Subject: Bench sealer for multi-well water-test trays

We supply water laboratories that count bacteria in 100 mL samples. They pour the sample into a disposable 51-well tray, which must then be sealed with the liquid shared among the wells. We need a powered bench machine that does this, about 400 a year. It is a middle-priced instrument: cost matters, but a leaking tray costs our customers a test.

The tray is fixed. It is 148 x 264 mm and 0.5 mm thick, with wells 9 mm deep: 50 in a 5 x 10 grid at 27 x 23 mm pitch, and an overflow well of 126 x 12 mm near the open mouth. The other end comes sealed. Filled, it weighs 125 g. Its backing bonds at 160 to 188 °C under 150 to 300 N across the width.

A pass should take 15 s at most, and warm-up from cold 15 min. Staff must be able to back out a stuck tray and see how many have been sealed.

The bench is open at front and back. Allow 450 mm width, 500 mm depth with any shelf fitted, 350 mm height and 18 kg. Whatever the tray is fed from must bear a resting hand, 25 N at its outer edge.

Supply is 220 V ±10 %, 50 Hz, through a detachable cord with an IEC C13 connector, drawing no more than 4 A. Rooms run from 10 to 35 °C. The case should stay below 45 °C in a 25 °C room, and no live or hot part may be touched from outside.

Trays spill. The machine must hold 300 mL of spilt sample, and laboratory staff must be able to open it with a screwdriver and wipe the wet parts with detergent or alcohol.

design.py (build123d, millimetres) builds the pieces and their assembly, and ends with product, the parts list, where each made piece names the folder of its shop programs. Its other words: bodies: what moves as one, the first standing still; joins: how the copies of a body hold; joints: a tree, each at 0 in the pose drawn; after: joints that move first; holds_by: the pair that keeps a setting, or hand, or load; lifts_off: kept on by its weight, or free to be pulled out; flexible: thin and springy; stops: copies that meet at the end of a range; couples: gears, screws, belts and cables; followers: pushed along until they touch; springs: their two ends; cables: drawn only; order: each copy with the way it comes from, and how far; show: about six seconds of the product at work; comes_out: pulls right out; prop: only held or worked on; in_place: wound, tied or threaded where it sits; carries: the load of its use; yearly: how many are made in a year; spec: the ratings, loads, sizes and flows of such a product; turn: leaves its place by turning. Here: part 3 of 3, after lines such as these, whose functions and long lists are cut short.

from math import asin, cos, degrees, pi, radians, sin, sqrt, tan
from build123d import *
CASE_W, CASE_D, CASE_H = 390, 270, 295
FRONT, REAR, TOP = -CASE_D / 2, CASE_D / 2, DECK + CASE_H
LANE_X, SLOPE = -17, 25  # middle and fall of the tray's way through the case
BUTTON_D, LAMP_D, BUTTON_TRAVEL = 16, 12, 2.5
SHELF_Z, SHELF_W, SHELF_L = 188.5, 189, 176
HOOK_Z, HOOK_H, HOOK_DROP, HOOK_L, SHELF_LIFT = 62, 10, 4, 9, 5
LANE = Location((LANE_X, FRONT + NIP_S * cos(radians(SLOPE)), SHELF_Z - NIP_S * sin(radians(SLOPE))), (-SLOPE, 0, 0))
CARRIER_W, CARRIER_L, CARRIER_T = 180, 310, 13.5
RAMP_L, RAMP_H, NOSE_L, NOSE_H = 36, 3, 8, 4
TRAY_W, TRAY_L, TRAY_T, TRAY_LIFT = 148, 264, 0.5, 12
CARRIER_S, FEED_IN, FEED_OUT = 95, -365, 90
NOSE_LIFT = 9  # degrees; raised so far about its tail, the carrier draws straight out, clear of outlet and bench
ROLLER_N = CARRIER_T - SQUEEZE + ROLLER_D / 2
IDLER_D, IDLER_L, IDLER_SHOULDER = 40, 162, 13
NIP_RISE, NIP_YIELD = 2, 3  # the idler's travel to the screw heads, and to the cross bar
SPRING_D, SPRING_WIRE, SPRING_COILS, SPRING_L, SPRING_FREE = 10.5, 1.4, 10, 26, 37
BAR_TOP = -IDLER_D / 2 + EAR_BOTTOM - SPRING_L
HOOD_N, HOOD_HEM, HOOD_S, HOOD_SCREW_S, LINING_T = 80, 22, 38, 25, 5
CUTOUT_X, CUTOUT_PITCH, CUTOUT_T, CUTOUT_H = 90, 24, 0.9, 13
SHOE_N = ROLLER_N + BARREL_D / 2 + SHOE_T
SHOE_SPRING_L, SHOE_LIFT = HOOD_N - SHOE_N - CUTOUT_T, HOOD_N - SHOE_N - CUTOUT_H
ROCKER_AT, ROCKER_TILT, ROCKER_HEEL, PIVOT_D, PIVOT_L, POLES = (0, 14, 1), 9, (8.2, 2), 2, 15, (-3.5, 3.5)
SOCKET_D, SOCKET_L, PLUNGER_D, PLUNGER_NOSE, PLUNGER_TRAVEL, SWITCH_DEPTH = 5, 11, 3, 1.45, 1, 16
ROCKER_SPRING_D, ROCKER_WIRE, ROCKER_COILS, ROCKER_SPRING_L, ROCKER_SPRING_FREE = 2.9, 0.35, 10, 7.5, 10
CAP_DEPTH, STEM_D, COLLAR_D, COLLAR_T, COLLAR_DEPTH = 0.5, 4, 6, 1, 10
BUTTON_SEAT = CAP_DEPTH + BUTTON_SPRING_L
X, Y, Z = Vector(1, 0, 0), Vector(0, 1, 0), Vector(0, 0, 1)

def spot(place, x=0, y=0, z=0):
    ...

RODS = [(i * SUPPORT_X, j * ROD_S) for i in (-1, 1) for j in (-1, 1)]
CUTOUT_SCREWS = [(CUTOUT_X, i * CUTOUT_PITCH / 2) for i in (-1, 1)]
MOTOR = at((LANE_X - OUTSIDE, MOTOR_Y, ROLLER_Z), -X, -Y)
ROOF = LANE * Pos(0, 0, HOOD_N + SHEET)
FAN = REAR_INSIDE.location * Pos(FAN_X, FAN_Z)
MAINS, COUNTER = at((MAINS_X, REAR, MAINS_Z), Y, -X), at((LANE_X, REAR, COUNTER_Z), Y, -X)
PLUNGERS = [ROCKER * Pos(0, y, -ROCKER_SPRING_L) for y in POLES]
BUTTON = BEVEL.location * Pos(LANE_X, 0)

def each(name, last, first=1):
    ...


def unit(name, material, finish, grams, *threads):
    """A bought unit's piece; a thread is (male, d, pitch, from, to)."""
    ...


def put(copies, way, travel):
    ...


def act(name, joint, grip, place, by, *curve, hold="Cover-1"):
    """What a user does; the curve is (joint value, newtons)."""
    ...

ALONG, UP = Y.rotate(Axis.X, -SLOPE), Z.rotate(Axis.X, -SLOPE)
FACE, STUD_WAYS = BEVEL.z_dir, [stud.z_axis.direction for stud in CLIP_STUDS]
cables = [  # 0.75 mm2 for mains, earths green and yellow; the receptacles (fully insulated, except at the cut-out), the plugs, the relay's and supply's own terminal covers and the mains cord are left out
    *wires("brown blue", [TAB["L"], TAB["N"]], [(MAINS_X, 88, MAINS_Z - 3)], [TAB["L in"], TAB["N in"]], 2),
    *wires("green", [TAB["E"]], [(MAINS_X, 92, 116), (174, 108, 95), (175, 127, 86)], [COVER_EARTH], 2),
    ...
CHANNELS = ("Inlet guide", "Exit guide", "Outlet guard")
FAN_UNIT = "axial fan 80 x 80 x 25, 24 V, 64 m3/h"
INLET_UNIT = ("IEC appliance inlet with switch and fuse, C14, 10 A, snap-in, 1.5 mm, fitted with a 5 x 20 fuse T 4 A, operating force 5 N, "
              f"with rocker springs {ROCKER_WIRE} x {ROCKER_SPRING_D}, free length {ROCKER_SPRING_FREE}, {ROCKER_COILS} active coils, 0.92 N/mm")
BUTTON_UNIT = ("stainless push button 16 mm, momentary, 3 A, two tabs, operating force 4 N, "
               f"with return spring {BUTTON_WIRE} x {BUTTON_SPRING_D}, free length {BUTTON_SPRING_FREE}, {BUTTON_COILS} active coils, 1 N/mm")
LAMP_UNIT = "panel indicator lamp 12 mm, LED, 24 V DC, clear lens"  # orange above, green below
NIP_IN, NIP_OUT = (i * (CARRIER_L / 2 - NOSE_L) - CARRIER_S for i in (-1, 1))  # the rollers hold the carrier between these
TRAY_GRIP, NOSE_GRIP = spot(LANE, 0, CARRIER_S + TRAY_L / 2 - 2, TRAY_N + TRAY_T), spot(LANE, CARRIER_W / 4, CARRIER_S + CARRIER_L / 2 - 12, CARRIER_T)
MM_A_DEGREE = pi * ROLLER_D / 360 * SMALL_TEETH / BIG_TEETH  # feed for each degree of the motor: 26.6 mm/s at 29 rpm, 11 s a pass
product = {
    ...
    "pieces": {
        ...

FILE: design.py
        "Solid state relay": unit("panel solid state relay 250 V 10 A, 3 to 32 V DC input, 60 x 45", "potted plastic on aluminium", "white plastic", 103),
        "Fan frame": unit(FAN_UNIT, "PBT-GF30", "black plastic", 44),
        "Fan rotor": unit(FAN_UNIT, "PBT-GF30", "dark grey plastic", 30),
        "Fan guard": unit("wire finger guard for an 80 mm fan", "steel", "chrome", 14),
        "Mains inlet": unit(INLET_UNIT, "PA6", "black plastic", 27),
        "Mains rocker": unit(INLET_UNIT, "PC", "red plastic", 1.5),
        "Rocker plunger": unit(INLET_UNIT, "PBT-GF30 V0", "white plastic", 0.05),
        "Rocker spring": unit(INLET_UNIT, "spring steel", "steel", 0.07),
        "Contact blade": unit(INLET_UNIT, "brass", "silver", 0.3),
        "Counter": unit("LCD totalising counter 48 x 24, 24 V pulse input, snap-in", "ABS", "black plastic", 45),
        "Warning label": unit("hot-surface warning label, ISO 7010 W017, 40 mm triangle, self-adhesive polyester, alcohol-proof print", "PET", "#f2c11d plastic", 0.2),
        "Button body": unit(BUTTON_UNIT, "stainless steel 304", "stainless steel", 12.5, (True, BUTTON_D, 1, (0, 0, 0), (0, 0, -15))),
        "Reverse button": unit(BUTTON_UNIT, "stainless steel 304", "stainless steel", 3.6),
        "Button spring": unit(BUTTON_UNIT, "spring steel", "steel", 0.2),
        "Button nut": unit(BUTTON_UNIT, "brass", "nickel", 2.4, (False, BUTTON_D, 1, (0, 0, 0), (0, 0, 3))),
        "Lamp bezel": unit(LAMP_UNIT, "brass", "nickel", 12, (True, LAMP_D, 1, (0, 0, 0), (0, 0, -24))),
        "Lamp lens": unit(LAMP_UNIT, "PC", "clear", 0.2),
        "Lamp nut": unit(LAMP_UNIT, "brass", "nickel", 1.7, (False, LAMP_D, 1, (0, 0, 0), (0, 0, 2.5))),
        "Cable clip": {**unit("nylon P-clip 6 mm, 10 wide, M4, black", "PA6", "black plastic", 0.65), "flexible": True},
        "Clip stud": unit("weld stud M4 x 12, ISO 13918 PT, steel 4.8, copper plated", "mild steel S235", "copper plated steel", 1, (True, 4, 0.7, (0, 0, 2), (0, 0, 12))),
        "Fan spacer": unit("plain spacer sleeve 7 x 4.3, 17 long", "aluminium", "aluminium", 1.1),
        "Toothed washer": unit("toothed lock washer DIN 6797 A 4.3", "zinc steel", "zinc steel", 0.1),
        "Earth terminal": unit("bare crimp ring terminal M4, for up to three 0.75 mm2 wires", "copper, tinned", "tin", 0.9),
    },
    "bodies": {
        "frame": ["Base-1"],
        "motor": ["Motor shaft-1", "Motor pulley-1", *each("Motor set screw", 2)],
        "roller": ["Hot roller-1", "Roller cover-1", "Cartridge heater-1", "Drive shaft-1", "Hollow shaft-1", *each("Flange screw", 8), *each("Main bearing inner ring", 2),
                   "Key-1", "Roller pulley-1", *each("Roller set screw", 2), "Slip ring hub-1", *each("Slip ring track", 3), "Slip ring set screw-1"],
        "supports": [*each("Idler support", 2), *each("Idler bearing outer ring", 2)],
        "idler": ["Idler roller-1", *each("Idler bearing inner ring", 2)],
        "shoe": ["Cut-out shoe-1", "Thermal cut-out-1", *each("Cut-out post", 2)],
        "load": ["Rubber carrier-1"],
        "tray": ["Well tray-1"],
        "shelf": ["Feed shelf-1"],
        "button": ["Reverse button-1"],
        "rocker": ["Mains rocker-1", *each("Rocker spring", 2)],
        **{f"plunger {k}": [f"Rocker plunger-{k}"] for k in (1, 2)},
        "fan": ["Fan rotor-1"],
    },
    "joins": [
        *[[wall, "Cover-1", "weld"] for wall in each("End wall", 2)],  # TIG seams, dressed flush before the powder coat
        *[[nut, "Cover-1", "press"] for nut in each("Panel nut", 4) + ["Earth stud-1"]],
        *[[nut, f"End wall-{2 - k // 2}", "press"] for k, nut in enumerate(each("Cover nut", 4))],
        *[[nut, "Base-1", "press"] for nut in each("Foot nut", 4) + ["Earth stud-2"]],
        ["Earth stud-3", "Hood-1", "press"],
        *[[wall, stud, "weld"] for stud, wall in zip(each("Clip stud", 4), ("End wall-1", "End wall-1", "Cover-1", "Cover-1"))],
        *[[standoff, f"{CHANNELS[k // 2 % 3]}-1", "press"] for k, standoff in enumerate(each("Guide standoff", 12))],
        ["Locating pin-1", "Left upright-1", "press"], ["Locating pin-2", "Right upright-1", "press"],
        ["Roller cover-1", "Hot roller-1", "overmould"],
        ["Drip tray-1", "Base-1", "rests"],
        *[[lining, "Hood-1", "glue"] for lining in ["Roof lining-1", *each("Wall lining", 2)]],  # silicone adhesive for 300 C
        ["Main bearing inner ring-1", "Drive shaft-1", "press"], ["Main bearing inner ring-2", "Hollow shaft-1", "press"],
        *[[f"Idler bearing inner ring-{k}", "Idler roller-1", "press"] for k in (1, 2)],
        ["Key-1", "Drive shaft-1", "press"],
        ["Mains inlet-1", "Cover-1", "snap"], ["Counter-1", "Cover-1", "snap"],
        *[[label, "Cover-1", "glue"] for label in each("Warning label", 2)],
    ],
    "joints": [
        {"name": "motor", "type": "hinge", "on": "frame", "moves": "motor", "at": spot(MOTOR), "axis": X},
        {"name": "roller", "type": "hinge", "on": "frame", "moves": "roller", "at": spot(LANE, 0, 0, ROLLER_N), "axis": X},
        {"name": "nip", "type": "slide", "on": "frame", "moves": "supports", "at": spot(LANE, 0, 0, -IDLER_D / 2), "axis": UP, "range": [-NIP_YIELD, NIP_RISE]},
        {"name": "idler", "type": "hinge", "on": "supports", "moves": "idler", "at": spot(LANE, 0, 0, -IDLER_D / 2), "axis": X},
        {"name": "shoe", "type": "slide", "on": "frame", "moves": "shoe", "at": spot(ROOF, CUTOUT_X), "axis": UP, "range": [0, SHOE_LIFT]},
        {"name": "feed", "type": "turn-slide", "on": "frame", "moves": "load", "at": spot(LANE, 0, CARRIER_S - CARRIER_L / 2, RAMP_H), "axis": ALONG, "about": X,
         "range": {"slide": [FEED_IN, FEED_OUT], "turn": [0, NOSE_LIFT]}, "comes_out": True, "after": {"motor": FEED_OUT / MM_A_DEGREE}},
        {"name": "tray", "type": "slide", "on": "load", "moves": "tray", "at": spot(LANE, 0, CARRIER_S, CARRIER_T), "axis": UP, "range": [0, TRAY_LIFT],
         "comes_out": True, "holds_by": "hand", "after": {"motor": FEED_IN / MM_A_DEGREE}},
        {"name": "shelf", "type": "slide", "on": "frame", "moves": "shelf", "at": (LANE_X, FRONT, SHELF_Z + HOOK_Z), "axis": Z, "range": [0, SHELF_LIFT], "lifts_off": True},
        {"name": "reverse", "type": "slide", "on": "frame", "moves": "button", "at": spot(BUTTON), "axis": -FACE, "range": [0, BUTTON_TRAVEL]},
        {"name": "switch", "type": "hinge", "on": "frame", "moves": "rocker", "at": spot(MAINS, *ROCKER_AT), "axis": Z, "range": [0, 2 * ROCKER_TILT]},
        *[{"name": f"plunger {k}", "type": "slide", "on": "rocker", "moves": f"plunger {k}", "at": spot(p), "axis": p.z_axis.direction, "range": [0, PLUNGER_TRAVEL]}
          for k, p in enumerate(PLUNGERS, 1)],
        {"name": "fan", "type": "hinge", "on": "frame", "moves": "fan", "at": spot(FAN), "axis": Y},
    ],
    "stops": [
        {"joint": "nip", "at": NIP_RISE, "between": ["Idler support-1", "Gap screw-1"]},
        {"joint": "nip", "at": -NIP_YIELD, "between": ["Idler support-1", "Cross bar-1"]},
        {"joint": "shoe", "at": 0, "between": ["Cut-out shoe-1", "Hot roller-1"]},
        {"joint": "shoe", "at": SHOE_LIFT, "between": ["Thermal cut-out-1", "Hood-1"]},
        {"joint": "tray", "at": 0, "between": ["Well tray-1", "Rubber carrier-1"]},
        *[{"joint": "shelf", "at": lift, "between": ["Feed shelf-1", "Cover-1"]} for lift in (0, SHELF_LIFT)],
        *[{"joint": "reverse", "at": push, "between": ["Reverse button-1", "Button body-1"]} for push in (0, BUTTON_TRAVEL)],
        *[{"joint": "switch", "at": tilt, "between": ["Mains rocker-1", "Mains inlet-1"]} for tilt in (0, 2 * ROCKER_TILT)],
    ],
    "couples": [  # the rollers and the carrier move together only from NIP_IN to NIP_OUT; before and after, a hand moves the carrier
        {"follows": "roller", "drive": "motor", "between": ["Roller pulley-1", "Motor pulley-1"], "belt": "Timing belt-1"},
        {"follows": "feed.slide", "drive": "roller", "between": ["Rubber carrier-1", "Roller cover-1"], "friction": True},
        {"follows": "idler", "drive": "feed.slide", "between": ["Idler roller-1", "Rubber carrier-1"], "friction": True},
    ],
    "followers": [
        {"joint": "nip", "between": ["Idler roller-1", "Rubber carrier-1"], "toward": 1},
        *[{"joint": f"plunger {k}", "between": [f"Rocker plunger-{k}", f"Contact blade-{k}"], "toward": -1} for k in (1, 2)],
    ],
    "springs": [
        *[{"copy": f"Nip spring-{k}", "from": ["frame", spot(LANE, *p, BAR_TOP)], "to": ["supports", spot(LANE, *p, BAR_TOP + SPRING_L)]} for k, p in enumerate(RODS, 1)],
        *[{"copy": f"Shoe spring-{k}", "from": ["shoe", spot(LANE, *p, SHOE_N + CUTOUT_T)], "to": ["frame", spot(LANE, *p, HOOD_N)]} for k, p in enumerate(CUTOUT_SCREWS, 1)],
        *[{"copy": f"Rocker spring-{k}", "from": [f"plunger {k}", spot(p)], "to": ["rocker", spot(p, z=ROCKER_SPRING_L)]} for k, p in enumerate(PLUNGERS, 1)],
        {"copy": "Button spring-1", "from": ["frame", spot(BUTTON, z=-BUTTON_SEAT)], "to": ["button", spot(BUTTON, z=-CAP_DEPTH)]},
    ],
    "cables": cables,
    "order": [
        {"group": "fan unit", "steps": [{"put": ["Fan frame-1", "Fan rotor-1"]}, put(each("Fan spacer", 2), -X, 15), put(each("Fan spacer", 4, 3), X, 15)]},
        {"group": "right end", "steps": [{"put": ["End wall-1"]}, put(each("Cover nut", 4, 3), Z, 10), put(each("Clip stud", 2), -X, 20)]},
        {"group": "left end", "steps": [{"put": ["End wall-2"]}, put(each("Cover nut", 2), Z, 10)]},
        {"group": "case", "steps": [
            {"put": ["Cover-1"]}, put(each("Panel nut", 4), Y, 10), put("Earth stud-1", Y, 20), put("Clip stud-3", -Z, 20), put("Clip stud-4", -Y, 20),
            put("@right end", X, 30), put("@left end", -X, 30),  # then welded and coated
            *[put(copy, way, 15) for k, way in enumerate(STUD_WAYS, 1) for copy in (f"Clip washer-{k + 7}", f"Cable clip-{k + 3}", f"Clip washer-{k + 3}", f"Clip nut-{k}")],
            put(["Button body-1", "Reverse button-1", "Button spring-1"], FACE, 40), put("Button nut-1", -FACE, 35),
            put(each("Lamp bezel", 2) + each("Lamp lens", 2), FACE, 30), put(each("Lamp nut", 2), -FACE, 30),
            put("@fan unit", -Y, 30), put("Fan guard-1", Y, 10), put(each("Fan screw", 4), Y, 40), put(each("Fan nut", 4), -Y, 15),
            put(["Mains inlet-1", "Mains rocker-1", *each("Rocker plunger", 2), *each("Rocker spring", 2), *each("Contact blade", 2)], Y, 40),
            put("Counter-1", Y, 50), put("Warning label-1", -Y, 10), put("Warning label-2", Y, 10), put("Earth terminal-1", -Y, 15), put("Toothed washer-1", -Y, 15), put("Earth nut-1", -Y, 15)]},
        {"group": "hot roller", "steps": [
            {"put": ["Hot roller-1"]}, {"put": ["Roller cover-1"], "in_place": "poured"},  # moulded on
            put("Drive shaft-1", -X, 35), put("Cartridge heater-1", X, 170), put("Hollow shaft-1", X, 35),
            put(each("Flange screw", 4), -X, 20), put(each("Flange screw", 8, 5), X, 20),
            put(["Main bearing inner ring-1", "Main bearing outer ring-1"], -X, 45), put(["Main bearing inner ring-2", "Main bearing outer ring-2"], X, 75)]},
        {"group": "idler", "steps": [
            {"put": ["Idler roller-1"]},
            put(["Idler bearing inner ring-1", "Idler bearing outer ring-1"], -X, 15), put(["Idler bearing inner ring-2", "Idler bearing outer ring-2"], X, 15),
            put("Idler support-1", -X, 15), put("Idler support-2", X, 15)]},
        {"group": "lower roller", "steps": [
            {"put": ["Cross bar-1"]}, put(each("Nip spring", 4), UP, 10), put("@idler", UP, 40), put(each("Gap screw", 4), UP, 70), put(each("Lock nut", 4), -UP, 12),
            put("Roller fork-1", -X, 10), put(each("Bar screw", 2), -X, 20), put("Roller fork-2", X, 10), put(each("Bar screw", 4, 3), X, 20)]},
        *[{"group": name, "steps": [{"put": [f"{name}-1"]}, put(each("Guide standoff", k + 1, k), X, 15), put(each("Guide standoff", k + 7, k + 6), -X, 15)]}
          for name, k in zip(CHANNELS, (1, 3, 5))],
        {"group": "cut-out", "steps": [{"put": ["Cut-out shoe-1"]}, put("Thermal cut-out-1", UP, 10), put(each("Shoe spring", 2), UP, 25)]},  # with heat paste under the cap
        {"group": "hood", "steps": [
            {"put": ["Hood-1"]}, put("Earth stud-3", -UP, 15),
            put("Roller thermistor-1", UP, 25), put("Thermistor nut-1", -UP, 20), put("Roof lining-1", -UP, 60), put(each("Wall lining", 2), -UP, 60),
            put("@cut-out", -UP, 70), put(each("Cut-out post", 2), UP, 30),
            put("Earth terminal-3", UP, 15), put("Toothed washer-3", UP, 15), put("Earth nut-3", UP, 15)]},
        {"group": "drive", "steps": [
            {"put": ["Motor bracket-1"]}, put(["Gear motor-1", "Motor shaft-1"], X, 25), put(each("Motor screw", 4), -X, 12), put("Tension nut-1", Y, 10), put("Tension screw-1", Y, 25)]},
        {"group": "guard", "steps": [{"put": ["Bay guard-1"]}, put("Power supply-1", X, 10), put(each("Supply screw", 4), -X, 8)]},
        {"group": "right upright", "steps": [{"put": ["Right upright-1"]}, put("Locating pin-2", -X, 15), put("Wave washer-1", -X, 15)]},
        {"group": "roller frame", "steps": [
            {"put": ["Left upright-1"]}, put("Locating pin-1", X, 15), put("Tie bar-1", X, 10), put(each("Tie screw", 2), -X, 30), put("@hot roller", X, 45),
            put("@right upright", X, 75), put(each("Tie screw", 4, 3), X, 30),
            put("@Inlet guide", -ALONG, 80), put("@Exit guide", ALONG, 80), put("@Outlet guard", ALONG, 80), put(each("Guide screw", 6), -X, 25), put(each("Guide screw", 12, 7), X, 25),
            put(each("Sensor standoff", 2), -X, 10), put("Entry sensor-1", -X, 10), put(each("Sensor screw", 2), -X, 20),
            put("Solid state relay-1", X, 10), put(each("Relay screw", 2), X, 35),
            put("@guard", X, 10), put(each("Guard screw", 2), X, 15), put(each("Cable clip", 3), X, 10), put(each("Clip washer", 3), X, 10), put(each("Clip screw", 3), X, 15),
            put(["Slip ring hub-1", *each("Slip ring track", 3)], X, 60), put("Slip ring set screw-1", Y, 12),
            put("Brush holder-1", UP, 20), put(each("Holder screw", 2), -X, 25),
            put(each("Brush cap", 6) + each("Brush spring", 6) + each("Brush carbon", 6), UP, 25), put(each("Brush terminal", 3), UP, 10), put(each("Terminal screw", 6), UP, 15),
            put("Ring shroud-1", X, 75), put(each("Shroud screw", 2), -ALONG, 12), put(each("Shroud screw", 4, 3), ALONG, 12),
            put("@hood", UP, 70), put(each("Hood screw", 4), UP, 15),
            put("@drive", Y, 50), put(each("Bracket washer", 2), -X, 10), put(each("Bracket screw", 2), -X, 15),
            put("Key-1", Y, 10), put("Roller pulley-1", -X, 30), put("Roller set screw-1", Y, 16), put("Roller set screw-2", -Z, 16),
            put("Motor pulley-1", -X, 20), put("Motor set screw-1", Y, 10), put("Motor set screw-2", -Z, 10),
            {"put": ["Timing belt-1"], "in_place": "wound"},  # the endless belt is slipped over the pulleys with the bracket slid in
            put(each("Board standoff", 4), X, 10), put("Control board-1", X, 10), put(each("Board screw", 4), X, 10)]},
        {"put": ["Base-1"]}, put(each("Foot nut", 4), Z, 15), put("Earth stud-2", -Z, 15),
        put(each("Foot", 4) + each("Foot washer", 4), -Z, 10), put(each("Foot screw", 4), -Z, 20),
        put("Earth terminal-2", Z, 15), put("Toothed washer-2", Z, 15), put("Earth nut-2", Z, 15),
        put("@roller frame", Z, 40), put(each("Upright screw", 6), -Z, 15),
        put("@case", Z, 290), put(each("Cover screw", 4), -Z, 10),  # wired beforehand, lying beside the chassis
        {"put": ["Drip tray-1"], "path": [(0, 0, 18), (0, -280, 0)]}, put("@lower roller", -Y, 140), put(each("Hold-down screw", 2), -Y, 25),  # through the hatch
        put("Cleaning panel-1", -Y, 10), put(each("Panel screw", 4), -Y, 12),
        {"put": ["Feed shelf-1"], "path": [(0, 0, HOOK_DROP + 0.5), (0, -20, 0)]},
        {"group": "load", "steps": [{"put": ["Rubber carrier-1"]}, put("Well tray-1", UP, 15)]}, put("@load", -ALONG, 380),
    ],
    "show": [
        {"move": {"switch": 2 * ROCKER_TILT}, "seconds": 0.3},
        {"light": True, "seconds": 0.4},
        {"move": {"reverse": BUTTON_TRAVEL}, "seconds": 0.2},
        {"move": {"motor": -230 / MM_A_DEGREE, "fan": 1440}, "seconds": 2, "steady": True},
        {"move": {"reverse": 0}, "seconds": 0.2},
        {"move": {"motor": 50 / MM_A_DEGREE, "fan": 3600}, "seconds": 3, "steady": True},
    ],
    "carries": [{"on": ["Feed shelf-1"], "newtons": 30}],
    "spec": {
        "size": [CASE_W, None, TOP], "grams": 16000, "volts": 220, "watts": 680, "hot": {"Cartridge heater-1": 210, "Hot roller-1": 180, "Roller cover-1": 175},
        "wetted": ["Well tray-1"], "meets": ["water", "ethanol"], "range_c": [-10, 50],
        "work": [{"drive": "motor", "by": "motor", "out": "feed.slide", "newtons": 30, "rated": 900}],  # at the board's current limit: 100 N of feed
        "acts": [
            act("hook on the feed shelf", "shelf", "Feed shelf-1", (LANE_X + SHELF_W / 2, FRONT - 40, SHELF_Z + 50), ["weight"], (SHELF_LIFT, -5.8), (0, -5.8)),
            act("key press: switch on", "switch", "Mains rocker-1", spot(MAINS, 7, ROCKER_AT[1], 6), [*each("Rocker spring", 2), *[[f"Rocker plunger-{k}", f"Contact blade-{k}"] for k in (1, 2)]],
                (0, 5), (ROCKER_TILT - 3, 4.8), (ROCKER_TILT, 1.4), (ROCKER_TILT + 3, -1.6), (2 * ROCKER_TILT, -2.1)),
            act("lay the filled tray in the carrier", "tray", "Well tray-1", TRAY_GRIP, ["weight"], (TRAY_LIFT, -1.1), (0, -1.1), hold="Rubber carrier-1"),
            act("push the carrier to the nip", "feed.slide", "Rubber carrier-1", spot(LANE, 0, CARRIER_S - CARRIER_L / 2, CARRIER_T / 2),
                [["Rubber carrier-1", "Feed shelf-1"], ["Rubber carrier-1", "Inlet guide-1"]], (FEED_IN, 3), (FEED_IN + 5, 2.2), (NIP_IN - 5, 2.2), (NIP_IN, 5)),
            act("key press: hold to reverse", "reverse", "Reverse button-1", spot(BUTTON, 0, 0, 2.3), ["Button spring-1"], (0, 1.5), (BUTTON_TRAVEL, 4)),
            act("draw the carrier down to the bench", "feed.slide", "Rubber carrier-1", NOSE_GRIP, [["Rubber carrier-1", "Exit guide-1"]], (NIP_OUT, 3), (NIP_OUT + 5, 2.2), (FEED_OUT, 2.2)),
            act("raise its nose to draw it out", "feed.turn", "Rubber carrier-1", NOSE_GRIP, ["weight"], (0, 3.2), (NOSE_LIFT, 3.4)),
            act("lift the sealed tray out at the notch", "tray", "Well tray-1", TRAY_GRIP, ["weight"], (0, 1.1), (TRAY_LIFT, 1.1), hold="Rubber carrier-1"),
        ],
    },
}
